**Background**

Small machine builders, school workshops and laboratories need a ready-made linear stage for gluing, light drilling, inspection and pick-and-place rigs. They buy it from a catalogue, bolt it to a machine bed and add their own motor, driver and switches. The product is an enclosed linear stage, sold without a motor, in the middle price range. Cost matters, but accuracy comes first. We expect to sell 1,000 a year.

**Goals**

- Stroke of 160 mm, with some overtravel at each end.
- 500 N of thrust at 100 mm/s.
- Payload of 50 kg, centred on the tool face, in level use; 500 N sideways at the same face.
- Return to a position within 0.05 mm; position error over the stroke within 0.1 mm.
- Greasing without taking off the payload or losing its alignment.
- Places for the user's own limit switches.

**Constraints**

- At most 480 mm long, 170 mm wide and 110 mm high without the motor; under 9 kg, so that one person can fit it.
- Takes either of two motors, from 1.2 to 4.5 N m:
  - NEMA 23: 38.1 mm spigot, holes on a 47.14 mm square, 8 mm shaft 21 mm long.
  - NEMA 34: 73.03 mm spigot, 5.5 mm holes on a 69.6 mm square, 14 mm shaft 32 to 40 mm long.
- Bolts to a flat bed, and carries tooling, with M6 hardware.
- Dry indoor use, with chips and small parts falling on it. A hand leaning on the enclosure with 250 N must not press it onto moving parts.
- The largest motor may stall against an end of travel without damage.
- Finger gaps of 25 mm to ISO 13854 at the ends of travel.

The designer's answer:

### What the loads ask for

Four cases size the stage: 500 N along the travel, 500 N sideways, 50 kg on the table and 250 N on the enclosure. A fifth is an accident: a 4.5 N m motor stalls against an end stop.

The motor range decides the drive, and accuracy and stiffness decide the guides. I size each option at the brief's limits.

| Choice | Option | What the numbers say | Result |
|---|---|---|---|
| Drive | Toothed belt, 100 mm a turn | 500 N x 15.9 mm = 8 N m, above the largest motor; needs a reducer | Out |
| | Trapezoidal screw 16 x 4, about 35% efficient | 500 x 4 / (2π x 0.35) = 0.91 N m; little left from 1.2, and play grows with wear | Out |
| | Ball screw 16 x 5, about 90% efficient | 500 x 5 / (2π x 0.9) = 0.44 N m at 1,200 rpm | Chosen |
| Guides | Two 16 mm round shafts simply supported at their ends, 385 mm span | 250 N each at mid-span bends them 0.45 mm | Out |
| | Two 15 mm profile rails on the body | Supported all along | Chosen |
| Enclosure | Bellows | The folded stack adds length at both ends and can't carry a hand | Out |
| | Thin steel band through the carriage | Closes better, but can't carry 250 N | Out |
| | Fixed cover, with the carriage passing round its edges | Carries the hand; leaves a slot at each side | Chosen |

### Fitting the stroke into the length

The screw lies between the rails, 33 mm above the mounting face. Between the support faces there are 170 mm of travel, 94 mm of nut flange and housing, and 16 mm of stop and buffer at each end: 296 mm. The coupling and fixed support need 78 mm more, and the far support 22 mm. That makes a 396 mm base, 416 mm over the end plates and 427 mm with the motor adapter.

The cover is 125 mm wide. The carriage's wings pass 1.5 mm outside it and are 11 mm thick, so the carriage is 150 mm wide.

### One coupling for two motors

The motor end plate carries the NEMA 23 face. An 11 mm adapter on it carries the NEMA 34 face. A 21 mm shaft on the plate and a 32 mm shaft on the adapter then end at the same place, and both fill the coupling's 11 mm hub. The spider is bored 14.5 mm, so a 40 mm shaft also fits. The hub fitted is bored 14 mm; a NEMA 23 motor takes the 8 mm hub that comes in the box.

The coupling is rated 7.5 N m, against 4.5 N m from the largest motor.

### Screw, supports and nut

A bought fixed support with a preloaded pair of angular-contact bearings takes the thrust. At the far end the bearing's outer ring slides: 20 K of warming lengthens the 303 mm between shoulder and far bearing by about 0.07 mm. Each support sits in a milled pocket 4 mm deep, whose ends back up the screws.

The nut's 28 mm body has 0.4 mm of play in its housing. It finds the screw's height before its flange is tightened, so stacked tolerances don't bend the screw.

### Guides under a high tool face

Thrust acts 53 mm under the tool face. That gives 500 x 53 = 26.5 N m, or 26,500 / 58 / 2 = 228 N on each runner block. A quarter of the payload adds 123 N. The side force acts about 50 mm above the ball tracks and adds 500 x 50 / 84 / 2 = 149 N, with 125 N across. If all three act at once, the worst block carries about 500 N downward. Blocks of this size are rated in kilonewtons.

### A cover that can be leaned on

A flat 2 mm cover would sag tens of millimetres under 250 N. A hollow spine 54 mm wide and 7.4 mm deep brings the section to about 1,900 mm⁴: 250 x 396³ / (48 x 69,000 x 1,900) = 2.5 mm. The saddle is 3.2 mm below.

The carriage needs a slot along each side. A 17.5 mm slot would let a finger reach the runner blocks, so the base's walls rise to 7.8 mm below the cover's lips and are milled to that height. The saddle is 3.8 mm thick where it passes through, 0.5 mm above the wall. If one wing takes the whole side force, and 280 N downward from the payload and the tilt, that strip carries 500 x 15 + 280 x 8.5 = 9,900 N mm. That is 9,900 / 290 = 34 MPa. It tilts by 9,900 x 4 / (69,000 x 550) = 0.001, which moves the tool face, 24 mm higher, about 0.03 mm sideways.

### Stops for a stalled motor

A stalled 4.5 N m motor pushes with 2π x 0.9 x 4.5 / 0.005 = 5.1 kN. A polyurethane buffer gives 2 mm, then metal meets metal on at least 165 mm²: 31 MPa.

### Materials and processes at 1,000 a year

The base weighs about 2.2 kg. In steel it would weigh 6.3 kg and take the stage past 9 kg. Milled from solid aluminium it would start as an 8 kg block. An extrusion die pays for itself here, and also for the cover, saddle and table, whose sections run their full length. Faces that locate something keep 0.5 mm of stock for milling.

| Piece | Material | Process |
|---|---|---|
| Base | 6063-T6 | Extruded, sawn, milled, anodised |
| Cover | 6063-T6 | Extruded, sawn, ends milled, anodised |
| Saddle, table | 6063-T6 | Extruded, sawn, milled, anodised |
| Two end plates, motor plate | 6061-T6 | Milled from plate, anodised |
| Nut housing, two stop blocks | 6061-T6 | Sawn from bar, milled, anodised |
| Screw and nut, rails and blocks | Hardened steel | Bought |
| Screw supports | Steel | Bought |
| Coupling | Aluminium, polyurethane spider | Bought |

There are no cables or boards. Two T-slots in each wall take the user's switches, and one in each wing takes the flag.

### Assembly and greasing

1. Press in the base's dowels; screw down the rails and fit the stops loosely.
2. Slide on the runner blocks.
3. Build the screw with its nut, housing, supports and coupling, then lower it into the pockets.
4. Fit the saddle. Run it to each end and tighten the support there, then the stops, then the nut's flange, then its housing.
5. Add the end plates, motor plate, cover and table.

For greasing, four screws free the cover. Lifted 1.8 mm, it rides over the end plates and slides out under the table toward the far end. The payload stays on. A notch in the saddle lets a grease coupler onto the nut's nipple.

### Check against the brief

- **Stroke:** met, 160 mm with 5 mm of overtravel at each end.
- **Thrust and speed:** 0.44 N m at 1,200 rpm, before seal drag. To be tested with the smallest motor, since a stepper loses torque with speed.
- **Payload and side force:** the runner blocks hold by calculation; the whole carriage is to be tested.
- **Repeatability 0.05 mm, error 0.1 mm:** to be tested. The screw's grade allows about 0.05 mm in 300 mm, and 20 K of warming in the screw adds 160 x 20 x 0.0000115 = 0.04 mm over the stroke. That leaves 0.01 mm for the nut's play, which the order doesn't limit yet: it must call for a preloaded nut.
- **Size:** met, 427 x 150 x 95.5 mm of 480 x 170 x 110 mm.
- **Mass:** met on estimate. The pieces add up to about 7.7 kg of the 9 kg allowed. Weigh the first one.
- **Both motors:** met, with the 14 mm hub fitted and an 8 mm hub in the box.
- **M6 fixing of bed and tooling:** met, with threads or holes and T-slots on both faces.
- **Switches:** met, with two M4 T-slots in each wall and one for the flag in each wing.
- **Hand on the cover:** met on the centre line by calculation, 2.5 mm of 3.2 mm. Near an edge the cover also twists and its 2 mm flange bends, with the lip 3.5 mm above the saddle; to be worked out before release, then tested.
- **Stall at an end:** 31 MPa on the stop. The screw's bearing pair takes the same 5.1 kN, and the pocket wall behind the far support is only 2 mm thick and leans on the end plate; to be tested. The bearings miss the brief: catalogues allow a BK12 about 3.3 kN. Before release, the BK12 must give way to a double-row screw-support bearing on the same 12 mm journal, rated above 5.1 kN, in its own housing. That housing has still to be worked out. Such bearings are about 42 mm across, but the BK12's bolts leave only 39.4 mm between them. The bearing alone would reach 54 mm up, to the saddle's underside, and at the stop the saddle's end comes 1 mm over the support. The model still shows the BK12.
- **Greasing:** met, given about 420 mm of free space beyond the far end. The runner blocks' nipples sit 5.5 mm below the saddle's underside, so they need a nozzle under 11 mm across.
- **Finger gap:** not yet sure between saddle and end plates: 25 mm with the buffer fully pressed, so with nothing to spare for tolerances. The base must grow beyond the far support by their sum; the length limit leaves room. Met inside for ages from 14 by keeping fingers out: a runner block closes to 1.6 mm from the fixed support, but that gap lies over 30 mm in from a side slot of 7.8 mm. ISO 13857 allows 8 mm from 20 mm of depth for ages from 14. Younger pupils need 40 mm, which is missed: schools must be asked whether they let them use the stage, and if so the slot must narrow to 6 mm, for which 20 mm is enough. A block's nipple also stops 22 mm from the far end plate, over 20 mm from the slot by way of the wall's top.
- **Falling chips:** met from above. The 7.8 mm side slots let in dust, splashes and chips that fly sideways.
- **Price:** not costed. Bought parts, machining and the four dies have to be quoted at 1,000 a year.

Other trade-offs:

- The screw can be driven backwards, so upright use needs a motor with a brake.
- The adapter hangs 9.5 mm below the mounting face, so the bed must stop short of it. Whether buyers' flat beds can is still to be asked; if not, the stage must sit higher.
- A hollow bed bends the base and pulls the rails out of parallel. I estimate a limit of 0.015 mm across the width, still to be tested.
- Tooling screws may enter the table by 9 mm at most, or they approach the cover.
- The cover must come off to clamp the motor's shaft or to reach the six mounting bolts.

design.py (build123d, millimetres) builds the pieces and their assembly, and ends with product, the parts list, where each made piece names the folder of its shop programs. Its other words: bodies: what moves as one, the first standing still; joins: how the copies of a body hold; joints: a tree, each at 0 in the pose drawn; flexible: thin and springy; stops: copies that meet at the end of a range; couples: gears, screws, belts and cables; order: each copy with the way it comes from, and how far; show: about six seconds of the product at work; stands: false if it is held, hung or bolted down; mounted: what a wall, door or bench holds; carries: the load of its use; yearly: how many are made in a year; spec: the ratings, loads, sizes and flows of such a product; tools: tool points with their payload; unit: two parts of one bought reducer or screw. Part 1 of 2:

FILE: design.py
"""Enclosed ball-screw linear stage, 125 wide, 160 stroke, sold without a motor."""

from math import cos, radians, sin, tan

from build123d import *


# Places run in x from the middle of the base toward the far end; heights (_H) run from the base's underside toward the table.


def grid(xs, ys):
    return [(x, y) for x in xs for y in ys]


def both(size):
    """Two places, size apart, about the middle."""
    return (-size / 2, size / 2)


def square(side):
    return grid(both(side), both(side))


# Threads and holes
PITCH = {3: 0.5, 4: 0.7, 5: 0.8, 6: 1.0}
CLEARANCE = {3: 3.4, 4: 4.5, 5: 5.5, 6: 6.6}
COUNTERBORE = {3: 6, 4: 8, 5: 9.5, 6: 10.4}
CAP_HEAD = {3: (5.5, 2.5), 4: (7, 3), 5: (8.5, 4), 6: (10, 5)}  # ISO 4762: head and key
DRILL_POINT = 140
RUN_OUT = 2  # pitches of drilled hole under a blind thread
REAM_STOCK, REAM_RUN_OUT = 0.2, 0.5
LEAD_IN, EDGE_BREAK = 0.5, 0.4
SEAT_STOCK = 0.5  # left on an extrusion where a seat is milled
DIE_R = 0.4  # corner radius of the extrusions
DIE_LEAD_IN = LEAD_IN + SEAT_STOCK  # on a shoulder that is milled afterwards

# Body
BODY_L, BODY_W = 416, 125
PLATE_T, PLATE_H = 10, 69
BASE_L = BODY_L - 2 * PLATE_T
BEVEL_W, BEVEL_H = 5, 6
AXIS_H = 33
WALL_H, WALL_STEP_H = 59.7, 50  # 7.8 under the cover's lips, so that no finger reaches the runner blocks (ISO 13857)
WALL_T, WALL_TOP_T = 2.5, 1.5  # thinner above the step, where the saddle's gutter passes
# T-slots: mouth, lip, and width and depth of the room
BOLT_SLOT = (6.3, 2, 10.5, 5.8)  # M6: slot-6 hammer nuts drop in anywhere, ISO 4032 nuts slide in from an end
BOLT_SLOT_SPAN = 92
SENSOR_SLOT = (5, 1.8, 7.5, 6)  # M4, for switch brackets: DIN 562 square nuts roll in through the mouth, ISO 4032 nuts fit
FLAG_SLOT = (*SENSOR_SLOT[:3], 3.6)  # M4, for the switch flag: either nut slides in from the wing's end
SENSOR_SLOT_H = (13, 23)
FLUTE_R, FLUTE_DEPTH = 0.7, 0.5
WALL_FLUTE_H = (38.5, 40.5, 42.5, 44.5)
UNDERSIDE_FLUTE_SPAN = 67
MOUNT_PITCH, MOUNT_SPAN = 100, 52
MOUNT_HOLES = grid((-MOUNT_PITCH, 0, MOUNT_PITCH), both(MOUNT_SPAN))
# The underside is milled to one plane, so the six M6 mounting bolts clamp solid floor and take their full torque.
CHANNEL_W, FLOOR_H = 64, 12  # 1 under the nut's flange
MOUNT_SEAT_D, MOUNT_SEAT_H = 11, FLOOR_H - SEAT_STOCK  # spot faces for the heads of the mounting bolts
VOID_Y, VOID_H, VOID_W, VOID_T, VOID_R = 45.5, 14, 14, 8, 2  # hollow under each rail seat
END_SCREWS = grid(both(72), [6.5]) + grid(both(99), [23])  # M5 threads for the end plates
END_THREAD = 13
DOWELS = grid(both(74), [23.5])
DOWEL_D, DOWEL_L, DOWEL_SEAT, DOWEL_ROOM = 4, 12, 7, 6
DOWEL_PRESS, DOWEL_SLIP = 3.98, 4.02  # reamed tight in its seat, and free in the piece that it locates
DOWEL_SLOT_L = 5  # a dowel that locates one way only stands in a slot
M5_SINK = 5.3  # depth of the counterbores for M5 heads

# Cover
COVER_T = 2
LIP_W, LIP_H = 2, 1.5
# The middle is a low box: 250 N at mid-span bend the cover by under 3, short of the saddle
SPINE_W, SPINE_SKIN, CROWN_H, CROWN_RUN = 54, 1.8, 3.6, 5
CELL_W, CELL_WEB, CELL_R = 24.5, 2, 1
CELL_FLOOR = 0.8  # stays under the cells where the spine is cut back
CELL_T = COVER_T + CROWN_H - SPINE_SKIN - CELL_FLOOR
LIP_CUT = PLATE_T + 0.2  # lips and spine stop short of the end plates; lifted by their depth, the cover slides out under the table
COVER_SCREW_SPAN, COVER_THREAD = 90, 9.5
COVER_SCREWS = grid(both(BODY_L - PLATE_T), both(COVER_SCREW_SPAN))

# Motor faces
NEMA23_SPIGOT, NEMA34_SPIGOT, PILOT_PLAY = 38.1, 73.03, 0.06  # a motor's spigot may be 0.05 over size
NEMA23_PILOT, NEMA23_SQUARE = round(NEMA23_SPIGOT + PILOT_PLAY, 2), 47.14  # NEMA 23 face on the end plate
NEMA34_SQUARE, NEMA34_SCREW = 69.6, 5  # NEMA 34 threads, through the motor plate: M5 passes the motor's 5.5 flange holes
NEMA34_PILOT, NEMA34_DEPTH = round(NEMA34_SPIGOT + PILOT_PLAY, 2), 2.5  # NEMA 34 pilot in the motor plate
MOTOR_PLATE_W, MOTOR_PLATE_T, MOTOR_PLATE_CORNER = 85, 11, 3
SPIGOT_D, SPIGOT_L, SHAFT_HOLE = NEMA23_PILOT - 0.04, 2, 32
MOTOR_PLATE_GRIP = MOTOR_PLATE_T - NEMA34_DEPTH - M5_SINK

# Guides: EGR15U rails with EGH15CA blocks
RAIL_SPAN, RAIL_SEAT_H = 84, 29
RAIL_L, RAIL_W, RAIL_T, RAIL_WAIST = 385, 15, 12.5, 11
RAIL_PITCH, RAIL_HOLES, RAIL_SINK_D, RAIL_SINK = 60, 7, 7.5, 5.3
RAIL_SCREW_X = [(k - (RAIL_HOLES - 1) / 2) * RAIL_PITCH for k in range(RAIL_HOLES)]
RAIL_SCREWS = grid(RAIL_SCREW_X, both(RAIL_SPAN))
RAIL_SHOULDER_Y, RAIL_SHOULDER_H = (RAIL_SPAN - RAIL_W) / 2, RAIL_SEAT_H + 2.5
RAIL_SEAT_W = RAIL_W + 1
DECK_H = RAIL_SEAT_H + SEAT_STOCK
BLOCK_W, BLOCK_T, BLOCK_SKIRT, BLOCK_STEEL_L, BLOCK_CAP_L = 34, 24, 4.5, 39.8, 8.5
BLOCK_SQUARE, BLOCK_THREAD, BLOCK_PITCH, BLOCK_PLAY = 26, 6, 58, 0.05
BLOCK_NIPPLE_H = 18.5
BLOCKS = grid(both(BLOCK_PITCH), both(RAIL_SPAN))
BLOCK_SCREWS = [(x + u, y + v) for x, y in BLOCKS for u, v in square(BLOCK_SQUARE)]

# Carriage
CARRIAGE_L, CARRIAGE_W, CARRIAGE_X = 120, 150, -57
SADDLE_H = RAIL_SEAT_H + BLOCK_T
GUTTER_Y, WING_Y, GUTTER_H = 60, 64, 60.2  # the gutter clears the edge of the base's wall
WING_BEVEL, WING_SLOT_H, WING_FLUTE_H = 1.5, 62.5, (72, 74.5)
SEAM_H, SEAM_BEVEL, TABLE_H = 77, 0.7, 86
TABLE_T = TABLE_H - SEAM_H
SADDLE_TOP_H, REGISTER_W, REGISTER_H = 64, 128, 73.5
NUT_SEAT_W, NUT_SEAT_H, RIB_H = 41, 54, 50
BLOCK_SHOULDER_Y = (RAIL_SPAN - BLOCK_W) / 2  # reference side; the other rib stands clear of its blocks
BLOCK_SINK = 5.5
TONGUE_W, TONGUE_Y, TONGUE_H = REGISTER_W - 0.2, 38, 74  # the table's two ribs sit between the wings
TABLE_SCREWS, TABLE_SINK, WING_THREAD = grid((-48, -16, 16, 48), both(137)), 4.2, 8.3
TABLE_DOWELS = grid([0], both(139))  # one in each wing: the table goes back on within 0.02
GREASE_NOTCH_W, GREASE_NOTCH_L = 20, 24  # in the saddle's end, for a grease gun's coupler; the cover comes off for it
PAYLOAD_HOLES = grid((-45, 0, 45), both(50))  # M6
PAYLOAD_DOWELS, PAYLOAD_DOWEL_D = grid(both(90), [0]), 5

# Screw supports: a bought BK12 and BF12
SUPPORT_BOLT_SPAN, FIXED_BOLT_PITCH = 46, 13
FIXED_X, FLOATING_X = -132.5, 186
FIXED_BOLTS, FLOATING_BOLTS = [FIXED_X + x for x in both(FIXED_BOLT_PITCH)], [FLOATING_X]
SUPPORT_BOLTS = grid(FIXED_BOLTS + FLOATING_BOLTS, both(SUPPORT_BOLT_SPAN))
SUPPORT_W, SUPPORT_FOOT, SUPPORT_TOP, SUPPORT_HEAD_W, SUPPORT_SHOULDER = 60, 25, 18, 34, 7.5  # about the axis
SUPPORT_SINK_D, SUPPORT_SINK, SUPPORT_WASHER_D, SUPPORT_WASHER_T = 11, 1.5, 9.9, 1.6
SUPPORT_FACE_HOLES = grid(both(SUPPORT_BOLT_SPAN), (0, -18))  # for face mounting, unused
FIXED_L, FLOATING_L = 25, 20
SUPPORT_SEAT_H = AXIS_H - SUPPORT_FOOT
# A pocket locates each support all round, and its ends take the thrust; the corners are relieved
POCKET_PLAY, CORNER_RELIEF_D, CORNER_RELIEF_IN = 0.1, 6, 2
POCKET_W, POCKETS = SUPPORT_W + POCKET_PLAY, [(FIXED_X, FIXED_L + POCKET_PLAY), (FLOATING_X, FLOATING_L + POCKET_PLAY)]
FIXED_FACE_X, FLOATING_FACE_X = FIXED_X + FIXED_L / 2, FLOATING_X - FLOATING_L / 2
THRUST_BORE, THRUST_D, BEARING_W = 12, 28, 8  # 7001 pair
TAIL_BORE, TAIL_D = 10, 26  # 6000
SEAL_D, SEAL_W = 22, 4
SEAL_OVERSIZE, SEAL_GRIP = 0.2, 0.3  # of its rubber rim in the bore, and of its lip on the collar
RETAINER_T, RETAINER_SPIGOT_D, RETAINER_SPIGOT_L = 5, THRUST_D - 0.05, 1.5
RETAINER_GAP = 0.5  # the flange stands off, so that its screws always nip the outer rings and preload the pair
RETAINER_SQUARE, RETAINER_THREAD = 26, 8.5
THRUST_DEPTH = 2 * BEARING_W + RETAINER_SPIGOT_L - RETAINER_GAP
COLLAR_D, COLLAR_BORE, COLLAR_L, COLLAR_CHAMFER = 16, 12.02, 7, 0.3
LOCK_NUT_W, LOCK_NUT_L, LOCK_PITCH, SET_SCREW_L = 19, 8, 1, 4  # M12 x 1

# End stops, one against each support
# The buffer gives 2; then the nut's flange or the housing's tail lands on the block, which takes the 5.1 kN of a stalled 4.5 N m motor at 31 MPa.
# There the nut's nipple is 4.5 off the support, the runner blocks 1.6, and the saddle 25 off the far end plate (ISO 13854).
STOP_W, STOP_L, STOP_T, STOP_FOOT = 62, 14, 20, AXIS_H - FLOOR_H
STOP_TOP = STOP_T - STOP_FOOT  # about the axis; the runner blocks pass over it
STOP_NOTCH_W = 19  # for the screw
BUFFER_D, BUFFER_L, BUFFER_GIVE, BUFFER_STUD, BUFFER_DROP = 10, 8, 2, 6, 14.5
RECESS_W, RECESS_DROP, RECESS_R, RECESS_DEPTH = 40, 8, 6.5, BUFFER_L - BUFFER_GIVE  # for the buffer and the heads of the lower flange screws
STOP_SCREW_SPAN, STOP_SINK, STOP_THREAD = 51, 10, 7.1
STOP_SCREWS = grid((FIXED_FACE_X + STOP_L / 2, FLOATING_FACE_X - STOP_L / 2), both(STOP_SCREW_SPAN))

# Ball screw 1605 with the standard ends for BK12 and BF12, and its nut to DIN 69051 form B
SCREW_D, LEAD, BALL_D, GROOVE_DEPTH = 16, 5, 3.2, 1.3
STUB_D, STUB_L, JOURNAL_L, LOCK_THREAD_L, TAIL_L = 10, 15, 25, 14, 11
TAIL_JOURNAL = TAIL_BORE + 0.01  # k6
CLIP_GROOVE_D, CLIP_GROOVE_W, CLIP_T = 9.6, 1.1, 1
RETAINER_X = FIXED_X - FIXED_L / 2 - RETAINER_GAP
THRUST_X = RETAINER_X + RETAINER_SPIGOT_L  # motor side of the bearing pair
SHOULDER_X = THRUST_X + 2 * BEARING_W + COLLAR_L
LOCK_NUT_X = THRUST_X - COLLAR_L
TAIL_X = FLOATING_X - BEARING_W / 2
DRIVE_END_L = JOURNAL_L + LOCK_THREAD_L + STUB_L
BALL_TRACK_L = TAIL_X - SHOULDER_X
NUT_D, NUT_L, FLANGE_D, FLANGE_FLATS, FLANGE_T, FLANGE_PCD = 28, 50, 48, 40, 10, 38
FLANGE_SCREWS = [(FLANGE_PCD / 2 * cos(radians(a)), FLANGE_PCD / 2 * sin(radians(a))) for a in (45, 135, 225, 315)]
NUT_NIPPLE_R, NIPPLE_THREAD = 16, 5.5  # 16 is clear round the nipple's axis, between the screw and the saddle's notch
LOW_HEAD = (8.5, 3.5, 3)  # DIN 7984 M5 flange screws: head, its height, and key

# Nut housing
HOUSING_W, HOUSING_L, HOUSING_UNDER, HOUSING_TOP = 40, 84, FLANGE_FLATS / 2, NUT_SEAT_H - AXIS_H
HOUSING_X = -35  # its flange face, from the middle of the carriage
NUT_PLAY = 0.4  # round the nut's body: it finds the screw's height before its flange is tightened
HOUSING_BORE = NUT_D + NUT_PLAY
HOUSING_BORE_L, HOUSING_HOLE = NUT_L - FLANGE_T + 1, 18
HOUSING_SCREWS = grid((22, 62), both(30))
HOUSING_DOWEL_X = 52  # in a cross slot of the saddle: it takes thrust, and lets the housing find the screw sideways
FLANGE_THREAD, HOUSING_THREAD = 11.5, 10.6

# Jaw coupling for the 14 shaft of a NEMA 34 motor, which may be 32 to 40 long and reach into the spider; a NEMA 23 motor takes a hub bored 8
COUPLING_D, COUPLING_L, HUB_L, JAW_L, SPIDER_T, SPIDER_CORE, SPIDER_BORE = 32, 35, 11, 11.5, 10, 17, 14.5
MOTOR_SHAFT_D, CLAMP_R, CLAMP_SEAT, SLIT = 14, 10.5, 4, 1
COUPLING_X = SHOULDER_X - DRIVE_END_L + HUB_L

# Travel between the buffers: 160 of stroke and 5 of overtravel at each end
TRAVEL_MIN = FIXED_FACE_X + STOP_L + BUFFER_GIVE - (CARRIAGE_X + HOUSING_X - FLANGE_T)
TRAVEL_MAX = FLOATING_FACE_X - STOP_L - BUFFER_GIVE - (CARRIAGE_X + HOUSING_X + HOUSING_L)

UP, DOWN = (Align.CENTER, Align.CENTER, Align.MIN), (Align.CENTER, Align.CENTER, Align.MAX)


# Features. Each hole goes down from the current locations.
def tap_drill(size):
    return round(size - PITCH[size], 1)


def drill_depth(size, thread):
    return thread + RUN_OUT * PITCH[size]


def point_length(d):
    return d / 2 / tan(radians(DRILL_POINT / 2))


def hole(d, depth):
    Cylinder(d / 2, depth, align=DOWN, mode=Mode.SUBTRACT)


def blind_hole(d, depth):
    hole(d, depth)
    with Locations(Location((0, 0, -depth), (180, 0, 0))):
        Cone(d / 2, 0, point_length(d), align=UP, mode=Mode.SUBTRACT)


def lead_in(d, size=LEAD_IN):
    Cone(d / 2, d / 2 + size, size, align=DOWN, mode=Mode.SUBTRACT)


def tapped_hole(size, thread):
    hole(size, thread)
    blind_hole(tap_drill(size), drill_depth(size, thread))


def dowel_hole(d, depth):
    hole(d, depth)
    blind_hole(DOWEL_D - REAM_STOCK, depth + REAM_RUN_OUT)
    lead_in(d, EDGE_BREAK)


def screw_hole(size, sink, through):
    hole(CLEARANCE[size], through)
    hole(COUNTERBORE[size], sink)


def at_height(points, z):
    return Locations(*[(x, y, z) for x, y in points])


def from_below(points, z=0):
    return Locations(*[Location((x, y, z), (180, 0, 0)) for x, y in points])


def mirrored(half):
    """A closed outline, counter-clockwise, from its right half."""
    return half + [(-x, y) for x, y in reversed(half)]


def t_slot(mouth, lip, width, depth):
    with BuildSketch() as slot:
        Rectangle(mouth, 2 * lip)
        with Locations((0, lip + depth / 2)):
            Rectangle(width, depth)
    return slot.sketch


def die_corners(section):
    """The corners that have room for the die's radius."""
    cramped = [v for e in section.edges() if e.length < 3 * DIE_R for v in e.vertices()]
    return [v for v in section.vertices() if v not in cramped]


def flutes(width, heights):
    with Locations(*grid(both(width + 2 * (FLUTE_R - FLUTE_DEPTH)), heights)):
        Circle(FLUTE_R, mode=Mode.SUBTRACT)


def side_slots(sizes, width, heights):
    slot = t_slot(*sizes)
    with Locations(*[Location((side * width / 2, h), side * 90) for side in (1, -1) for h in heights]):
        add(slot, mode=Mode.SUBTRACT)


def turned(outline):
    """The half section of a round piece, from (radius, z) points."""
    with BuildSketch(Plane.XZ) as section:
        with BuildLine():
            Polyline(outline, close=True)
        make_face()
    return section.sketch


# Extruded sections, as they leave the die
def base_section():
    side, shoulder, slot = BODY_W / 2, RAIL_SHOULDER_Y + SEAT_STOCK, t_slot(*BOLT_SLOT)
    half = [(side - BEVEL_W * (BEVEL_H + SEAT_STOCK) / BEVEL_H, -SEAT_STOCK), (side, BEVEL_H), (side, WALL_H + SEAT_STOCK),
            (side - WALL_TOP_T, WALL_H + SEAT_STOCK), (side - WALL_TOP_T, WALL_STEP_H), (side - WALL_T, WALL_STEP_H),
            (side - WALL_T, DECK_H), (shoulder, DECK_H), (shoulder, RAIL_SHOULDER_H - DIE_LEAD_IN),
            (shoulder - DIE_LEAD_IN, RAIL_SHOULDER_H), (CHANNEL_W / 2, RAIL_SHOULDER_H), (CHANNEL_W / 2, FLOOR_H)]
    with BuildSketch() as section:
        Polygon(*mirrored(half), align=None)
        with Locations(*grid(both(BOLT_SLOT_SPAN), [0])):
            add(slot, mode=Mode.SUBTRACT)
        side_slots(SENSOR_SLOT, BODY_W, SENSOR_SLOT_H)
        fillet(die_corners(section), DIE_R)
        flutes(BODY_W, WALL_FLUTE_H)
        with Locations(*grid(both(UNDERSIDE_FLUTE_SPAN), [-SEAT_STOCK])):
            Circle(SEAT_STOCK + FLUTE_DEPTH, mode=Mode.SUBTRACT)
        with Locations(*grid((-VOID_Y, VOID_Y), [VOID_H])):
            RectangleRounded(VOID_W, VOID_T, VOID_R, mode=Mode.SUBTRACT)
    return section.sketch


def cover_section():
    side, spine = BODY_W / 2, SPINE_W / 2
    half = [(spine, -SPINE_SKIN), (spine + CROWN_RUN, 0), (side - LIP_W, 0), (side - LIP_W, -LIP_H), (side, -LIP_H), (side, COVER_T),
            (spine + CROWN_RUN, COVER_T), (spine, COVER_T + CROWN_H)]
    with BuildSketch() as section:
        Polygon(*mirrored(half), align=None)
        fillet([v for v in section.vertices() if abs(v.Y) > DIE_R], DIE_R)
        with Locations(*grid(both(CELL_W + CELL_WEB), [CELL_FLOOR + CELL_T / 2])):
            RectangleRounded(CELL_W, CELL_T, CELL_R, mode=Mode.SUBTRACT)
    return section.sketch


def saddle_section():
    side, rib, seat = CARRIAGE_W / 2, BLOCK_SHOULDER_Y + SEAT_STOCK, SADDLE_H - SEAT_STOCK
    register, top, channel, lead = REGISTER_W / 2, SEAM_H + SEAT_STOCK, NUT_SEAT_W / 2 - SEAT_STOCK, DIE_LEAD_IN + SEAT_STOCK
    half = [(channel, NUT_SEAT_H - SEAT_STOCK), (channel, RIB_H), (rib - lead, RIB_H), (rib, RIB_H + lead), (rib, seat),
            (GUTTER_Y, seat), (GUTTER_Y, GUTTER_H), (WING_Y, GUTTER_H), (WING_Y, SADDLE_H), (side - WING_BEVEL, SADDLE_H),
            (side, SADDLE_H + WING_BEVEL), (side, SEAM_H - SEAM_BEVEL), (side - SEAM_BEVEL - SEAT_STOCK, top),
            (register - SEAT_STOCK, top), (register - SEAT_STOCK, REGISTER_H + SEAT_STOCK), (register, REGISTER_H), (register, SADDLE_TOP_H)]
    with BuildSketch() as section:
        Polygon(*mirrored(half), align=None)
        side_slots(FLAG_SLOT, CARRIAGE_W, [WING_SLOT_H])
        fillet(die_corners(section), DIE_R)
        flutes(CARRIAGE_W, WING_FLUTE_H)
    return section.sketch


def table_section():
    side, tongue, seat, top = CARRIAGE_W / 2, TONGUE_W / 2 + SEAT_STOCK, SEAM_H - SEAT_STOCK, TABLE_H + SEAT_STOCK
    bevel, slot = SEAM_BEVEL + SEAT_STOCK, t_slot(*BOLT_SLOT)
    half = [(TONGUE_Y - (SEAM_H - TONGUE_H), SEAM_H), (TONGUE_Y, TONGUE_H), (tongue - DIE_LEAD_IN, TONGUE_H), (tongue, TONGUE_H + DIE_LEAD_IN),
            (tongue, seat), (side - bevel, seat), (side, SEAM_H + SEAM_BEVEL), (side, TABLE_H - SEAM_BEVEL), (side - bevel, top)]
    with BuildSketch() as section:
        Polygon(*mirrored(half), align=None)
        with Locations(*[Location((y, TABLE_H), 180) for y in both(BOLT_SLOT_SPAN)]):
            add(slot, mode=Mode.SUBTRACT)
        fillet([v for v in die_corners(section) if abs(v.X) < tongue + DIE_R], DIE_R)
    return section.sketch


# Outlines of the milled pieces
END_PLATE_OUTLINE = mirrored([(BODY_W / 2 - BEVEL_W, 0), (BODY_W / 2, BEVEL_H), (BODY_W / 2, PLATE_H)])


def cut_square(side, corner):
    half = side / 2
    return mirrored([(half - corner, -half), (half, corner - half), (half, half - corner), (half - corner, half)])


MOTOR_PLATE_OUTLINE = cut_square(MOTOR_PLATE_W, MOTOR_PLATE_CORNER)
NEMA23_HOLES = [(x, AXIS_H + y) for x, y in square(NEMA23_SQUARE)]


def plate(outline, thickness):
    """A plate on z = 0 with the edges of both faces broken."""
    with BuildPart() as blank:
        with BuildSketch():
            Polygon(*outline, align=None)
        extrude(amount=thickness)
        chamfer(blank.edges().filter_by(Plane.XY), EDGE_BREAK)
    return blank.part


def strip(y0, y1, z0, z1, length):
    """Mills a strip away along the whole length."""
    with Locations((0, (y0 + y1) / 2, (z0 + z1) / 2)):
        Box(length, abs(y1 - y0), abs(z1 - z0), mode=Mode.SUBTRACT)


# Made pieces
def make_base():
    section = Plane.YZ * base_section()
    with BuildPart() as base:
        extrude(section, amount=BASE_L / 2, both=True)
        strip(*both(BODY_W), -SEAT_STOCK, 0, BASE_L)  # mounting face
        strip(*both(BODY_W), WALL_H, WALL_H + SEAT_STOCK, BASE_L)  # tops of the walls
        chamfer(base.edges().group_by(Axis.Z)[-1].filter_by(Axis.X), EDGE_BREAK)
        for side in (1, -1):  # rail seats and their shoulders
            strip(side * RAIL_SHOULDER_Y, side * (RAIL_SHOULDER_Y + RAIL_SEAT_W), RAIL_SEAT_H, WALL_H, BASE_L)
        with BuildSketch(Plane.XY.offset(SUPPORT_SEAT_H)):
            for x, length in POCKETS:
                with Locations((x, 0)):
                    Rectangle(length, POCKET_W)
                    with GridLocations(length - 2 * CORNER_RELIEF_IN, POCKET_W - 2 * CORNER_RELIEF_IN, 2, 2):
                        Circle(CORNER_RELIEF_D / 2)
        extrude(amount=FLOOR_H - SUPPORT_SEAT_H, mode=Mode.SUBTRACT)
        with at_height(RAIL_SCREWS, RAIL_SEAT_H):
            hole(4, RAIL_SEAT_H - VOID_H)
        with at_height(SUPPORT_BOLTS, SUPPORT_SEAT_H):
            hole(6, SUPPORT_SEAT_H)
        with at_height(STOP_SCREWS, FLOOR_H):
            tapped_hole(4, STOP_THREAD)
        with at_height(MOUNT_HOLES, FLOOR_H):
            hole(CLEARANCE[6], FLOOR_H)
            hole(MOUNT_SEAT_D, FLOOR_H - MOUNT_SEAT_H)
        for way in (1, -1):
            with Locations(Plane((way * BASE_L / 2, 0, 0), x_dir=(0, way, 0), z_dir=(way, 0, 0))):
                with Locations(*END_SCREWS):
                    tapped_hole(5, END_THREAD)
                with Locations(*DOWELS):
                    dowel_hole(DOWEL_PRESS, DOWEL_SEAT)
    return base.part


def make_far_end_plate():
    """z = 0 is the face on the base, y the height."""
    blank = plate(END_PLATE_OUTLINE, PLATE_T)
    with BuildPart() as end_plate:
        add(blank)
        with at_height(END_SCREWS, PLATE_T):
            screw_hole(5, M5_SINK, PLATE_T)
        with from_below(DOWELS[:1]):
            dowel_hole(DOWEL_SLIP, DOWEL_ROOM)
        with BuildSketch():
            with Locations(DOWELS[1]):
                SlotOverall(DOWEL_SLOT_L, DOWEL_SLIP)
        extrude(amount=DOWEL_ROOM, mode=Mode.SUBTRACT)
        chamfer(end_plate.edges(Select.LAST).group_by(Axis.Z)[0], EDGE_BREAK)
        with Locations(*[Location((x, PLATE_H, PLATE_T / 2), (-90, 0, 0)) for x in both(COVER_SCREW_SPAN)]):
            tapped_hole(4, COVER_THREAD)
    return end_plate.part


def make_motor_end_plate():
    blank = make_far_end_plate()
    with BuildPart() as end_plate:
        add(blank)
        with Locations((0, AXIS_H, PLATE_T)):  # NEMA 23 pilot and threads
            hole(NEMA23_PILOT, PLATE_T)
            lead_in(NEMA23_PILOT)
        with from_below([(0, AXIS_H)]):
            lead_in(NEMA23_PILOT)
        with at_height(NEMA23_HOLES, PLATE_T):
            hole(5, PLATE_T)
    return end_plate.part


def make_motor_plate():
    """Adapter from the end plate's NEMA 23 face at z = 0 to a NEMA 34 motor."""
    blank = plate(MOTOR_PLATE_OUTLINE, MOTOR_PLATE_T)
    with BuildPart() as adapter:
        add(blank)
        Cylinder(SPIGOT_D / 2, SPIGOT_L, align=DOWN)
        chamfer(adapter.edges().sort_by(Axis.Z)[0], LEAD_IN)
        with Locations((0, 0, MOTOR_PLATE_T)):  # NEMA 34 pilot and threads
            hole(NEMA34_PILOT, NEMA34_DEPTH)
            lead_in(NEMA34_PILOT)
            hole(SHAFT_HOLE, MOTOR_PLATE_T + SPIGOT_L)
            with Locations(*square(NEMA34_SQUARE)):
                hole(NEMA34_SCREW, MOTOR_PLATE_T)
            with Locations(*square(NEMA23_SQUARE)):
                screw_hole(5, MOTOR_PLATE_T - MOTOR_PLATE_GRIP, MOTOR_PLATE_T)
    return adapter.part


def make_cover():
    """z = 0 is the face on the end plates."""
    section = Plane.YZ * cover_section()
    with BuildPart() as cover:
        extrude(section, amount=BODY_L / 2, both=True)
        with Locations(*grid(both(BODY_L - LIP_CUT), [0])):
            Box(LIP_CUT, BODY_W, SPINE_SKIN, align=DOWN, mode=Mode.SUBTRACT)
        with at_height(COVER_SCREWS, COVER_T):
            hole(CLEARANCE[4], COVER_T)
    return cover.part


def make_saddle():
    section = Plane.YZ * saddle_section()
    with BuildPart() as saddle:
        extrude(section, amount=CARRIAGE_L / 2, both=True)
        strip(BLOCK_SHOULDER_Y, GUTTER_Y, RIB_H, SADDLE_H, CARRIAGE_L)  # block seats
        strip(SEAT_STOCK - BLOCK_SHOULDER_Y, -GUTTER_Y, RIB_H, SADDLE_H, CARRIAGE_L)
        strip(*both(NUT_SEAT_W), RIB_H, NUT_SEAT_H, CARRIAGE_L)  # seat of the nut housing
        strip(*both(CARRIAGE_W), SEAM_H, TABLE_H, CARRIAGE_L)  # seats and register of the table
        strip(*both(REGISTER_W), SADDLE_TOP_H + 1, TABLE_H, CARRIAGE_L)
        with at_height(BLOCK_SCREWS, SADDLE_TOP_H):
            screw_hole(4, BLOCK_SINK, SADDLE_TOP_H - SADDLE_H)
        with at_height([(HOUSING_X + x, y) for x, y in HOUSING_SCREWS], SADDLE_TOP_H):
            screw_hole(5, M5_SINK, SADDLE_TOP_H - NUT_SEAT_H)
        with at_height(TABLE_SCREWS, SEAM_H):
            tapped_hole(4, WING_THREAD)
        with at_height(TABLE_DOWELS, SEAM_H):
            dowel_hole(DOWEL_PRESS, DOWEL_SEAT)
        with BuildSketch(Plane.XY.offset(NUT_SEAT_H)):
            with Locations((-CARRIAGE_L / 2, 0)):
                SlotOverall(2 * GREASE_NOTCH_L, GREASE_NOTCH_W)
        extrude(amount=SADDLE_TOP_H - NUT_SEAT_H, mode=Mode.SUBTRACT)
        with BuildSketch(Plane.XY.offset(NUT_SEAT_H)):
            with Locations((HOUSING_X + HOUSING_DOWEL_X, 0)):
                SlotOverall(DOWEL_SLOT_L, DOWEL_SLIP, rotation=90)
        extrude(amount=DOWEL_ROOM, mode=Mode.SUBTRACT)
        chamfer(saddle.edges(Select.LAST).group_by(Axis.Z)[0], EDGE_BREAK)
    return saddle.part


def make_table():
    section = Plane.YZ * table_section()
    with BuildPart() as table:
        extrude(section, amount=CARRIAGE_L / 2, both=True)
        for side in (1, -1):  # seats on the wings
            strip(side * TONGUE_W / 2, side * CARRIAGE_W / 2, TONGUE_H, SEAM_H, CARRIAGE_L)
        strip(*both(CARRIAGE_W), TABLE_H, TABLE_H + SEAT_STOCK, CARRIAGE_L)  # tool face
        with at_height(TABLE_SCREWS, TABLE_H):
            screw_hole(4, TABLE_SINK, TABLE_T)
        with at_height(PAYLOAD_HOLES, TABLE_H):
            hole(6, TABLE_T)
        with at_height(PAYLOAD_DOWELS, TABLE_H):
            hole(PAYLOAD_DOWEL_D, TABLE_T)
            lead_in(PAYLOAD_DOWEL_D, EDGE_BREAK)
        with from_below(TABLE_DOWELS[:1], SEAM_H):
            dowel_hole(DOWEL_SLIP, DOWEL_ROOM)
        with BuildSketch(Plane.XY.offset(SEAM_H)):
            with Locations(TABLE_DOWELS[1]):
                SlotOverall(DOWEL_SLOT_L, DOWEL_SLIP, rotation=90)
        extrude(amount=DOWEL_ROOM, mode=Mode.SUBTRACT)
        chamfer(table.edges(Select.LAST).group_by(Axis.Z)[0], EDGE_BREAK)
    return table.part


def make_nut_housing():
    """On the screw's axis x, from the flange face; its tail meets the far stop."""
    with BuildPart() as housing:
        with Locations((0, 0, HOUSING_TOP)):
            Box(HOUSING_L, HOUSING_W, HOUSING_TOP + HOUSING_UNDER, align=(Align.MIN, Align.CENTER, Align.MAX))
        with Locations(Plane((0, 0, 0), x_dir=(0, -1, 0), z_dir=(-1, 0, 0))):
            hole(HOUSING_HOLE, HOUSING_L)
            hole(HOUSING_BORE, HOUSING_BORE_L)
            lead_in(HOUSING_BORE)
            with Locations(*FLANGE_SCREWS):
                tapped_hole(5, FLANGE_THREAD)
        with Locations(Plane.YZ.offset(HOUSING_L)):
            lead_in(HOUSING_HOLE)
        with at_height(HOUSING_SCREWS, HOUSING_TOP):
            tapped_hole(5, HOUSING_THREAD)
        with Locations((HOUSING_DOWEL_X, 0, HOUSING_TOP)):
            dowel_hole(DOWEL_PRESS, DOWEL_SEAT)
    return housing.part


def make_stop_block():
    """On the screw's axis z, from the face that lies on its support; y is up."""
    with BuildPart() as stop:
        with Locations((0, STOP_TOP)):
            Box(STOP_W, STOP_T, STOP_L, align=(Align.CENTER, Align.MAX, Align.MIN))
        Box(STOP_NOTCH_W, STOP_NOTCH_W, STOP_L, align=UP, mode=Mode.SUBTRACT)
        with BuildSketch(Plane.XY.offset(STOP_L)):
            with Locations((0, -RECESS_DROP)):
                RectangleRounded(RECESS_W, 2 * STOP_T, RECESS_R, align=(Align.CENTER, Align.MAX))
        extrude(amount=-RECESS_DEPTH, mode=Mode.SUBTRACT)
        with Locations((0, -BUFFER_DROP, STOP_L - RECESS_DEPTH)):
            hole(4, STOP_L - RECESS_DEPTH)
        with Locations(*[Location((x, STOP_TOP, STOP_L / 2), (-90, 0, 0)) for x in both(STOP_SCREW_SPAN)]):
            screw_hole(4, STOP_SINK, STOP_T)
    return stop.part


# Bought units, to their catalogue sizes
def support_block(length, bolts):
    """On the screw's axis z, from the face toward the nut; y is up."""
    side, head = SUPPORT_W / 2, SUPPORT_HEAD_W / 2
    blank = plate(mirrored([(side - 1, -SUPPORT_FOOT), (side, 1 - SUPPORT_FOOT), (side, SUPPORT_SHOULDER), (head, SUPPORT_SHOULDER), (head, SUPPORT_TOP)]), length)
    with BuildPart() as block:
        add(blank)
        with Locations(*[Location((x, SUPPORT_SHOULDER, length / 2 + z), (-90, 0, 0)) for x, z in grid(both(SUPPORT_BOLT_SPAN), bolts)]):
            hole(CLEARANCE[6], SUPPORT_SHOULDER + SUPPORT_FOOT)
            hole(SUPPORT_SINK_D, SUPPORT_SINK)
        with at_height(SUPPORT_FACE_HOLES, length):
            hole(CLEARANCE[5], length)
    return block.part


def make_fixed_support():
    blank = support_block(FIXED_L, both(FIXED_BOLT_PITCH))
    with BuildPart() as support:
        add(blank)
        with Locations((0, 0, FIXED_L)):
            hole(SEAL_D, FIXED_L)
            hole(THRUST_D, THRUST_DEPTH)  # H7 seat of the 7001 pair
            lead_in(THRUST_D)
            with Locations(*square(RETAINER_SQUARE)):
                tapped_hole(4, RETAINER_THREAD)
        with from_below([(0, 0)]):
            lead_in(SEAL_D)
    return support.part


def make_floating_support():
    blank = support_block(FLOATING_L, [0])
    with BuildPart() as support:
        add(blank)
        with Locations((0, 0, FLOATING_L)):
            hole(TAIL_D, FLOATING_L)  # H7 seat in which the 6000 slides
            lead_in(TAIL_D)
        with from_below([(0, 0)]):
            lead_in(TAIL_D)
    return support.part


def make_bearing_retainer():
    """z = 0 is the face toward the support; only the spigot bears, on the outer rings."""
    blank = plate(cut_square(SUPPORT_HEAD_W, 2), RETAINER_T)
    with BuildPart() as retainer:
        add(blank)
        Cylinder(RETAINER_SPIGOT_D / 2, RETAINER_SPIGOT_L, align=DOWN)
        chamfer(retainer.edges().sort_by(Axis.Z)[0], LEAD_IN)
        with Locations((0, 0, RETAINER_T)):
            hole(SEAL_D, RETAINER_T + RETAINER_SPIGOT_L)
            lead_in(SEAL_D)
            with Locations(*square(RETAINER_SQUARE)):
                hole(CLEARANCE[4], RETAINER_T)
    return retainer.part


def make_collar():
    """Spacer beside an inner ring, and the track of a lip seal."""
    with BuildPart() as collar:
        Cylinder(COLLAR_D / 2, COLLAR_L, align=UP)
        Cylinder(COLLAR_BORE / 2, COLLAR_L, align=UP, mode=Mode.SUBTRACT)
        chamfer(collar.edges().filter_by(GeomType.CIRCLE), COLLAR_CHAMFER)
    return collar.part


def rail_outline(play=0):
    side, waist, top = RAIL_W / 2 + play, RAIL_WAIST / 2 + play, RAIL_T + play
    return mirrored([(side - 0.5, 0), (side, 0.5), (side, 4 - play), (waist, 6 - play), (waist, 8 - play), (side, 10 - play), (side, top - 1), (side - 1, top)])


def make_rail():
    with BuildPart() as rail:
        with BuildSketch(Plane.YZ):
            Polygon(*rail_outline(), align=None)
        extrude(amount=RAIL_L / 2, both=True)
        with at_height(grid(RAIL_SCREW_X, [0]), RAIL_T):
            hole(CLEARANCE[4], RAIL_T)
            hole(RAIL_SINK_D, RAIL_SINK)
    return rail.part


def block_section(inset, play):
    with BuildSketch() as section:
        with Locations((0, BLOCK_SKIRT)):
            Rectangle(BLOCK_W - 2 * inset, BLOCK_T - BLOCK_SKIRT - inset, align=(Align.CENTER, Align.MIN))
        chamfer(section.vertices(), 0.5 + 2 * inset)
        Polygon(*rail_outline(play), align=None, mode=Mode.SUBTRACT)
    return Plane.YZ * section.sketch


def make_runner_block():
    section = block_section(0, BLOCK_PLAY)
    with BuildPart() as block:
        extrude(section, amount=BLOCK_STEEL_L / 2, both=True)
        with at_height(square(BLOCK_SQUARE), BLOCK_T):
            hole(4, BLOCK_THREAD)
    return block.part


def make_block_end_cap():
    """Ball return and wiper."""
    section = block_section(0.5, 2 * BLOCK_PLAY)
    with BuildPart() as cap:
        extrude(section, amount=BLOCK_CAP_L)
    return cap.part


def grease_nipple(flats, height, thread_d=0):
    head, h = (flats - 0.5) / 2, height
    section = turned([(0, 0), (head, 0), (head - 1, 0.55 * h), (head, 0.7 * h), (head, 0.8 * h), (head - 1, h), (0, h)])
    with BuildPart() as nipple:
        revolve(section, Axis.Z)
        with BuildSketch():
            RegularPolygon(flats / 2, 6, major_radius=False)
        extrude(amount=h / 3)
        if thread_d:
            Cylinder(thread_d / 2, NIPPLE_THREAD, align=DOWN)
    return nipple.part


def make_block_nipple():
    return grease_nipple(6, 5.7)


def make_nut_nipple():
    """DIN 71412 A, M6 x 1."""
    return grease_nipple(7, 9.5, 6)


def make_ball_screw():
    """Along z from the shoulder at the fixed end."""
    # The track runs out at both shoulders, so that the nut can be wound on; drawn a turn short of each
    r, stub, journal, tail, clip = SCREW_D / 2, STUB_D / 2, THRUST_BORE / 2, TAIL_JOURNAL / 2, BALL_TRACK_L + BEARING_W
    step, end, c = STUB_L - DRIVE_END_L, BALL_TRACK_L + TAIL_L, LEAD_IN
    section = turned([(0, -DRIVE_END_L), (stub - c, -DRIVE_END_L), (stub, c - DRIVE_END_L), (stub, step), (journal - c, step), (journal, step + c),
                      (journal, 0), (r, 0), (r, BALL_TRACK_L - 1), (r - 1, BALL_TRACK_L), (tail, BALL_TRACK_L), (tail, clip), (CLIP_GROOVE_D / 2, clip),
                      (CLIP_GROOVE_D / 2, clip + CLIP_GROOVE_W), (tail, clip + CLIP_GROOVE_W), (tail, end - c), (tail - c, end), (0, end)])
    ball_r = r - GROOVE_DEPTH + BALL_D / 2
    with BuildPart() as groove:
        with BuildLine():
            Helix(LEAD, LEAD, ball_r)
        with BuildSketch(Plane.XZ):
            with Locations((ball_r, 0)):
                Circle(BALL_D / 2)
        sweep(is_frenet=True)
    with BuildPart() as screw:
        revolve(section, Axis.Z)
        with Locations(*[Location((0, 0, LEAD * k), (0, 0, 90)) for k in range(1, int(BALL_TRACK_L // LEAD) - 1)]):
            add(groove.part, mode=Mode.SUBTRACT)
    return screw.part


def make_ball_nut():
    """z = 0 is the face on the housing; the flange lies above it."""
    with BuildPart() as nut:
        with BuildSketch():
            Circle(FLANGE_D / 2)
            Rectangle(FLANGE_D, FLANGE_FLATS, mode=Mode.INTERSECT)
        extrude(amount=FLANGE_T)
        Cylinder((NUT_D - 0.03) / 2, NUT_L - FLANGE_T, align=DOWN)
        chamfer(nut.edges().sort_by(Axis.Z)[0], LEAD_IN)
        with Locations((0, 0, FLANGE_T)):
            hole(SCREW_D + 0.1, NUT_L)
            with Locations(*FLANGE_SCREWS, *grid(both(FLANGE_PCD), [0])):
                hole(CLEARANCE[5], FLANGE_T)
            with Locations((0, NUT_NIPPLE_R)):
                hole(6, NIPPLE_THREAD + 2)
    return nut.part


def make_inner_ring(bore, land):
    with BuildPart() as ring:
        Cylinder(land / 2, BEARING_W, align=UP)
        Cylinder(bore / 2, BEARING_W, align=UP, mode=Mode.SUBTRACT)
    return ring.part


def make_outer_ring(land, d):
    """With the room of its balls and cage, set back from both faces."""
    a, b, r, c, w = land / 2 + 0.05, d / 2 - 2.2, d / 2, 0.3, BEARING_W
    section = turned([(a, 1), (b, 1), (b, 0), (r - c, 0), (r, c), (r, w - c), (r - c, w), (b, w), (b, w - 1), (a, w - 1)])
    with BuildPart() as ring:
        revolve(section, Axis.Z)
    return ring.part


def make_lip_seal():
    r, lip, w = (SEAL_D + SEAL_OVERSIZE) / 2, COLLAR_D / 2 - SEAL_GRIP, SEAL_W
    section = turned([(r, 0), (r, w), (lip + 0.6, w), (lip + 0.6, w - 1), (lip, 1.2), (lip, 0.7), (lip + 0.6, 0.7), (lip + 1.5, w - 1), (r - 1, w - 1), (r - 1, 0)])
    with BuildPart() as seal:
        revolve(section, Axis.Z)
    return seal.part


def make_lock_nut():
    with BuildPart() as nut:
        Box(LOCK_NUT_W, LOCK_NUT_W, LOCK_NUT_L, align=UP)
        Cylinder(LOCK_NUT_W / 2 + 2.5, LOCK_NUT_L, align=UP, mode=Mode.INTERSECT)
        with Locations((0, 0, LOCK_NUT_L)):
            hole(THRUST_BORE, LOCK_NUT_L)
        with Locations(Location((0, LOCK_NUT_W / 2, LOCK_NUT_L / 2), (-90, 0, 0))):
            hole(3, LOCK_NUT_W / 2)
    return nut.part


def make_circlip():
    """DIN 471, 10 x 1."""
    lugs = grid(both(4.4), [6.2])
    with BuildPart() as clip:
        with BuildSketch():
            with Locations((0, -0.3)):
                Circle(6.3)
            with Locations(*lugs):
                Circle(1.6)
                Circle(0.75, mode=Mode.SUBTRACT)
            Circle(CLIP_GROOVE_D / 2, mode=Mode.SUBTRACT)
            Rectangle(1.4, TAIL_BORE, align=(Align.CENTER, Align.MIN), mode=Mode.SUBTRACT)
        extrude(amount=CLIP_T)
    return clip.part


def jaws(angles):
    """Eighths of the coupling's ring, round the spider's core."""
    with BuildSketch() as ring:
        for angle in angles:
            Polygon((0, 0), *[(COUPLING_D * cos(radians(angle + a)), COUPLING_D * sin(radians(angle + a))) for a in both(45)], align=None)
        Circle(COUPLING_D / 2, mode=Mode.INTERSECT)
        Circle(SPIDER_CORE / 2 + 1, mode=Mode.SUBTRACT)
    return ring.sketch


def make_clamp_hub(bore):
    """Along z from its outer face; the clamp screw comes from +y."""
    claws = Plane.XY.offset(HUB_L) * jaws((45, 225))
    with BuildPart() as hub:
        Cylinder(COUPLING_D / 2, HUB_L, align=UP)
        Cylinder(bore / 2, HUB_L, align=UP, mode=Mode.SUBTRACT)
        Box(COUPLING_D / 2, SLIT, HUB_L, align=(Align.MIN, Align.CENTER, Align.MIN), mode=Mode.SUBTRACT)
        extrude(claws, amount=JAW_L, dir=(0, 0, 1))
        with Locations(Location((CLAMP_R, COUPLING_D / 2, HUB_L / 2), (-90, 0, 0))):
            screw_hole(3, COUPLING_D / 2 - CLAMP_SEAT, COUPLING_D / 2)
            hole(3, COUPLING_D)
    return hub.part


def make_spider():
    gaps = jaws((45, 135, 225, 315))
    with BuildPart() as spider:
        with BuildSketch():
            Circle(COUPLING_D / 2)
            add(gaps, mode=Mode.SUBTRACT)
            Circle(SPIDER_BORE / 2, mode=Mode.SUBTRACT)
        extrude(amount=SPIDER_T / 2, both=True)
    return spider.part


def make_buffer():
    with BuildPart() as buffer:
        Cylinder(BUFFER_D / 2, BUFFER_L, align=UP)
        fillet(buffer.edges().sort_by(Axis.Z)[-1], 0.5)
        Cylinder(2, BUFFER_STUD, align=DOWN)
    return buffer.part


def socket(key, top, depth):
    with BuildSketch(Plane.XY.offset(top - depth)) as hexagon:
        RegularPolygon(key / 2, 6, major_radius=False)
    extrude(hexagon.sketch, amount=depth, mode=Mode.SUBTRACT)


def shank(size, length):
    tip = 0.12 * size
    return [(0, -length), (size / 2 - tip, -length), (size / 2, tip - length), (size / 2, 0)]


def make_cap_screw(size, length):
    head, key = CAP_HEAD[size]
    section = turned(shank(size, length) + [(head / 2, 0), (head / 2, 0.9 * size), (0.45 * head, size), (0, size)])
    with BuildPart() as screw:
        revolve(section, Axis.Z)
        socket(key, size, 0.55 * size)
    return screw.part


def make_flange_screw():
    """DIN 7984, M5 x 20."""
    head, height, key = LOW_HEAD
    section = turned(shank(5, 20) + [(head / 2, 0), (head / 2, 0.9 * height), (0.45 * head, height), (0, height)])
    with BuildPart() as screw:
        revolve(section, Axis.Z)
        socket(key, height, 2.7)
    return screw.part


def make_support_screw():
    """M6 x 40 with its captive spring washer, pressed flat; z = 0 is the washer's underside."""
    bolt = make_cap_screw(6, 40)
    with BuildPart() as screw:
        Cylinder(SUPPORT_WASHER_D / 2, SUPPORT_WASHER_T, align=UP)
        with Locations((0, 0, SUPPORT_WASHER_T)):
            add(bolt)
    return screw.part


def make_cover_screw():
    """ISO 7380, M4 x 10."""
    with BuildPart() as screw:
        with BuildSketch(Plane.XZ):
            with BuildLine():
                Polyline((1.6, 2.2), (0, 2.2), *shank(4, 10), (3.8, 0), (3.8, 0.35))
                RadiusArc((3.8, 0.35), (1.6, 2.2), -4.5)
            make_face()
        revolve(axis=Axis.Z)
        socket(2.5, 2.2, 1.5)
    return screw.part


def make_set_screw():
    """ISO 4026, M3 x 4."""
    section = turned(shank(3, SET_SCREW_L) + [(0, 0)])
    with BuildPart() as screw:
        revolve(section, Axis.Z)
        socket(1.5, 0, 1.5)
    return screw.part


def make_dowel():
    with BuildPart() as dowel:
        Cylinder(DOWEL_D / 2, DOWEL_L, align=UP)
        chamfer(dowel.edges().filter_by(GeomType.CIRCLE), EDGE_BREAK)
    return dowel.part


STAGE = Location((0, 0, TABLE_H), (180, 0, 0))


def upright(x=0, y=0, h=0, turn=0):
    return STAGE * Location((x, y, h), (0, 0, turn))


def facing(way, x, y=0, h=AXIS_H):
    """A piece's z along the stage, toward the far end (1) or the motor (-1), with its y toward the table."""
    return STAGE * Location(Plane((x, y, h), x_dir=(0, way, 0), z_dir=(way, 0, 0)))

if __name__ == "__main__":
    m3x12, m4x10, m4x12, m4x16 = make_cap_screw(3, 12), make_cap_screw(4, 10), make_cap_screw(4, 12), make_cap_screw(4, 16)
    m5x12, m5x14, m5x16 = make_cap_screw(5, 12), make_cap_screw(5, 14), make_cap_screw(5, 16)
    stop_block, flange_screw, support_screw = make_stop_block(), make_flange_screw(), make_support_screw()
    rail, block, end_cap, block_nipple = make_rail(), make_runner_block(), make_block_end_cap(), make_block_nipple()
    thrust_inner, thrust_outer = make_inner_ring(THRUST_BORE, 17), make_outer_ring(17, THRUST_D)
    collar, seal, buffer, dowel, cover_screw = make_collar(), make_lip_seal(), make_buffer(), make_dowel(), make_cover_screw()
    nut_x, cap_x = CARRIAGE_X + HOUSING_X, BLOCK_STEEL_L / 2
    screw_hub, motor_hub = facing(-1, COUPLING_X), facing(1, COUPLING_X - COUPLING_L)
    clamp = Location((CLAMP_R, CLAMP_SEAT, HUB_L / 2), (-90, 0, 0))
    stop_faces = ((1, FIXED_FACE_X), (-1, FLOATING_FACE_X))
    dowel_places = [*[facing(way, way * (BASE_L / 2 - DOWEL_SEAT), y, h) for way in (-1, 1) for y, h in DOWELS],
                    *[upright(CARRIAGE_X + x, y, SEAM_H - DOWEL_SEAT) for x, y in TABLE_DOWELS],
                    upright(nut_x + HOUSING_DOWEL_X, 0, NUT_SEAT_H - DOWEL_SEAT)]
    assembly = Compound(children=[
        upright() * make_base(),  # Base-1
        facing(-1, -BASE_L / 2, h=0) * make_motor_end_plate(),  # Motor end plate-1
        facing(1, BASE_L / 2, h=0) * make_far_end_plate(),  # Far end plate-1
        facing(-1, -BODY_L / 2) * make_motor_plate(),  # Motor plate-1
        upright(h=PLATE_H) * make_cover(),  # Cover-1
        upright(CARRIAGE_X) * make_saddle(),  # Saddle-1
        upright(CARRIAGE_X) * make_table(),  # Table-1
        upright(nut_x, h=AXIS_H) * make_nut_housing(),  # Nut housing-1
        *[facing(way, x) * stop_block for way, x in stop_faces],  # Stop block
        facing(-1, FIXED_FACE_X) * make_fixed_support(),  # Fixed support-1
        facing(-1, RETAINER_X) * make_bearing_retainer(),  # Bearing retainer-1
        facing(1, FLOATING_FACE_X) * make_floating_support(),  # Floating support-1
        *[facing(1, x) * collar for x in (SHOULDER_X - COLLAR_L, LOCK_NUT_X)],  # Collar
        *[upright(0, y, RAIL_SEAT_H) * rail for y in both(RAIL_SPAN)],  # Rail
        *[upright(CARRIAGE_X + x, y, RAIL_SEAT_H) * block for x, y in BLOCKS],  # Runner block
        *[upright(CARRIAGE_X + x, y, RAIL_SEAT_H, turn) * Pos(cap_x, 0) * end_cap for x, y in BLOCKS for turn in (0, 180)],  # Block end cap
        *[facing(x / abs(x), CARRIAGE_X + x + x / abs(x) * (cap_x + BLOCK_CAP_L), y, RAIL_SEAT_H + BLOCK_NIPPLE_H) * block_nipple for x, y in BLOCKS],  # Block nipple
        facing(1, SHOULDER_X) * make_ball_screw(),  # Ball screw-1
        facing(-1, nut_x) * make_ball_nut(),  # Ball nut-1
        facing(-1, nut_x - FLANGE_T, h=AXIS_H + NUT_NIPPLE_R) * make_nut_nipple(),  # Nut nipple-1
        *[facing(1, THRUST_X + k * BEARING_W) * thrust_inner for k in (1, 0)],  # Thrust bearing inner ring
        *[facing(1, THRUST_X + k * BEARING_W) * thrust_outer for k in (1, 0)],  # Thrust bearing outer ring
        facing(1, TAIL_X) * make_inner_ring(TAIL_BORE, 15),  # Tail bearing inner ring-1
        facing(1, TAIL_X) * make_outer_ring(15, TAIL_D),  # Tail bearing outer ring-1
        facing(1, FIXED_FACE_X - LEAD_IN - SEAL_W) * seal,  # Lip seal-1
        facing(-1, RETAINER_X - RETAINER_T + LEAD_IN + SEAL_W) * seal,  # Lip seal-2
        facing(-1, LOCK_NUT_X) * make_lock_nut(),  # Lock nut-1
        upright(LOCK_NUT_X - LOCK_NUT_L / 2, 0, AXIS_H + THRUST_BORE / 2 + SET_SCREW_L) * make_set_screw(),  # Set screw-1
        facing(1, TAIL_X + BEARING_W) * make_circlip(),  # Circlip-1
        screw_hub * make_clamp_hub(STUB_D),  # Coupling screw hub-1
        facing(1, COUPLING_X - COUPLING_L / 2) * make_spider(),  # Coupling spider-1
        motor_hub * make_clamp_hub(MOTOR_SHAFT_D),  # Coupling motor hub-1
        *[hub * clamp * m3x12 for hub in (screw_hub, motor_hub)],  # Clamp screw
        *[facing(way, x + way * (STOP_L - RECESS_DEPTH), h=AXIS_H - BUFFER_DROP) * buffer for way, x in stop_faces],  # Buffer
        *[place * dowel for place in dowel_places],  # Dowel
        *[upright(x, y, AXIS_H + STOP_TOP - STOP_SINK) * m4x16 for x, y in STOP_SCREWS],  # Stop screw
        *[upright(x, y, RAIL_SEAT_H + RAIL_T - RAIL_SINK) * m4x16 for x, y in RAIL_SCREWS],  # Rail screw
        *[upright(x, y, AXIS_H + SUPPORT_SHOULDER - SUPPORT_SINK) * support_screw for x, y in SUPPORT_BOLTS],  # Support screw
        *[facing(-1, RETAINER_X - RETAINER_T, y, AXIS_H + h) * m4x12 for y, h in square(RETAINER_SQUARE)],  # Retainer screw
        *[facing(-1, nut_x - FLANGE_T, y, AXIS_H + h) * flange_screw for y, h in FLANGE_SCREWS],  # Flange screw
        *[upright(CARRIAGE_X + x, y, SADDLE_TOP_H - BLOCK_SINK) * m4x10 for x, y in BLOCK_SCREWS],  # Block screw
        *[upright(nut_x + x, y, SADDLE_TOP_H - M5_SINK) * m5x14 for x, y in HOUSING_SCREWS],  # Housing screw
        *[facing(way, way * (BODY_L / 2 - M5_SINK), y, h) * m5x16 for way in (-1, 1) for y, h in END_SCREWS],  # End plate screw
        *[facing(-1, -BODY_L / 2 - MOTOR_PLATE_GRIP, y, h) * m5x12 for y, h in NEMA23_HOLES],  # Motor plate screw
        *[upright(x, y, PLATE_H + COVER_T) * cover_screw for x, y in COVER_SCREWS],  # Cover screw
        *[upright(CARRIAGE_X + x, y, TABLE_H - TABLE_SINK) * m4x12 for x, y in TABLE_SCREWS],  # Table screw
    ])


def copies(name, first, last):
    return [f"{name}-{k}" for k in range(first, last + 1)]


def thread(male, d, start, end, pitch=None):
    return {"male": male, "d": d, "pitch": pitch or PITCH[d], "from": list(start), "to": list(end)}


def made(folder, material, finish):
    return {"folder": folder, "material": material, "finish": finish}


def stainless(name):
    return {"bought": name, "finish": "stainless steel"}


def put(names, way, travel):
    return {"put": names, "from": way, "travel": travel}


def runner(k):
    return [f"Runner block-{k}", f"Block nipple-{k}", *copies("Block end cap", 2 * k - 1, 2 * k)]


EXTRUSION, ALUMINIUM = "aluminium 6063-T6", "aluminium 6061-T6"
SILVER, BLACK = "anodised aluminium", "blackened steel"
GUIDE = "linear guide, EGR15U rail 385 long with two EGH15CA blocks"
BALL_SCREW = "ball screw 1605 C7, 368 long, ends for BK12 and BF12, flanged nut ordered with its grease port in the face"
BK12 = "fixed-side support unit BK12, sealed and greased, with a preloaded pair of 7001 angular contact bearings"
COUPLING = "jaw coupling D32 L35, clamp hubs 10 and 14, a loose hub 8 for the box, open-centre spider 92 Shore A, 7.5 N m"
OPEN_SIDE, MOTOR_END, FAR_END = [0, 0, -1], [-1, 0, 0], [1, 0, 0]
AXIS_Z = TABLE_H - AXIS_H
CLAMP_THREAD = [thread(False, 3, (CLAMP_R, -SLIT / 2, HUB_L / 2), (CLAMP_R, -9, HUB_L / 2))]

# One turn of the screw is 5 mm of travel: 1,200 rpm give 100 mm/s, and 0.44 N m gives 500 N.
# The stage is sold bare: motor, driver, limit switches and their cables are the user's, so it has no drives, cables or boards.
product = {
    "name": "Enclosed ball-screw linear stage, 125 wide, 160 stroke",
    "yearly": 1000,
    "pieces": {
        "Base": made("base", EXTRUSION, SILVER),
        "Motor end plate": made("motor_end_plate", ALUMINIUM, SILVER),
        "Far end plate": made("far_end_plate", ALUMINIUM, SILVER),
        "Motor plate": made("motor_plate", ALUMINIUM, SILVER),
        "Cover": made("cover", EXTRUSION, SILVER),
        "Saddle": made("saddle", EXTRUSION, SILVER),
        "Table": made("table", EXTRUSION, SILVER),
        "Nut housing": made("nut_housing", ALUMINIUM, SILVER),
        "Stop block": made("stop_block", ALUMINIUM, SILVER),
        "Fixed support": {"bought": BK12, "material": "steel", "finish": BLACK, "grams": 300,
                          "threads": [thread(False, 4, (x, y, FIXED_L), (x, y, FIXED_L - RETAINER_THREAD)) for x, y in square(RETAINER_SQUARE)]},
        "Bearing retainer": {"bought": BK12, "material": "steel", "finish": BLACK, "grams": 30},
        "Floating support": {"bought": "floating-side support unit BF12", "material": "steel", "finish": BLACK, "grams": 250},
        "Collar": {"bought": "ground spacer collar 12 x 16 x 7, supplied with the BK12", "material": "hardened steel", "finish": "steel", "grams": 5},
        "Rail": {"bought": GUIDE, "material": "hardened steel", "finish": "steel", "grams": 470},
        "Runner block": {"bought": GUIDE, "material": "hardened steel", "finish": "steel", "grams": 135,
                         "threads": [thread(False, 4, (x, y, BLOCK_T), (x, y, BLOCK_T - BLOCK_THREAD)) for x, y in square(BLOCK_SQUARE)]},
        "Block end cap": {"bought": GUIDE, "material": "acetal (POM)", "finish": "green plastic", "grams": 7},
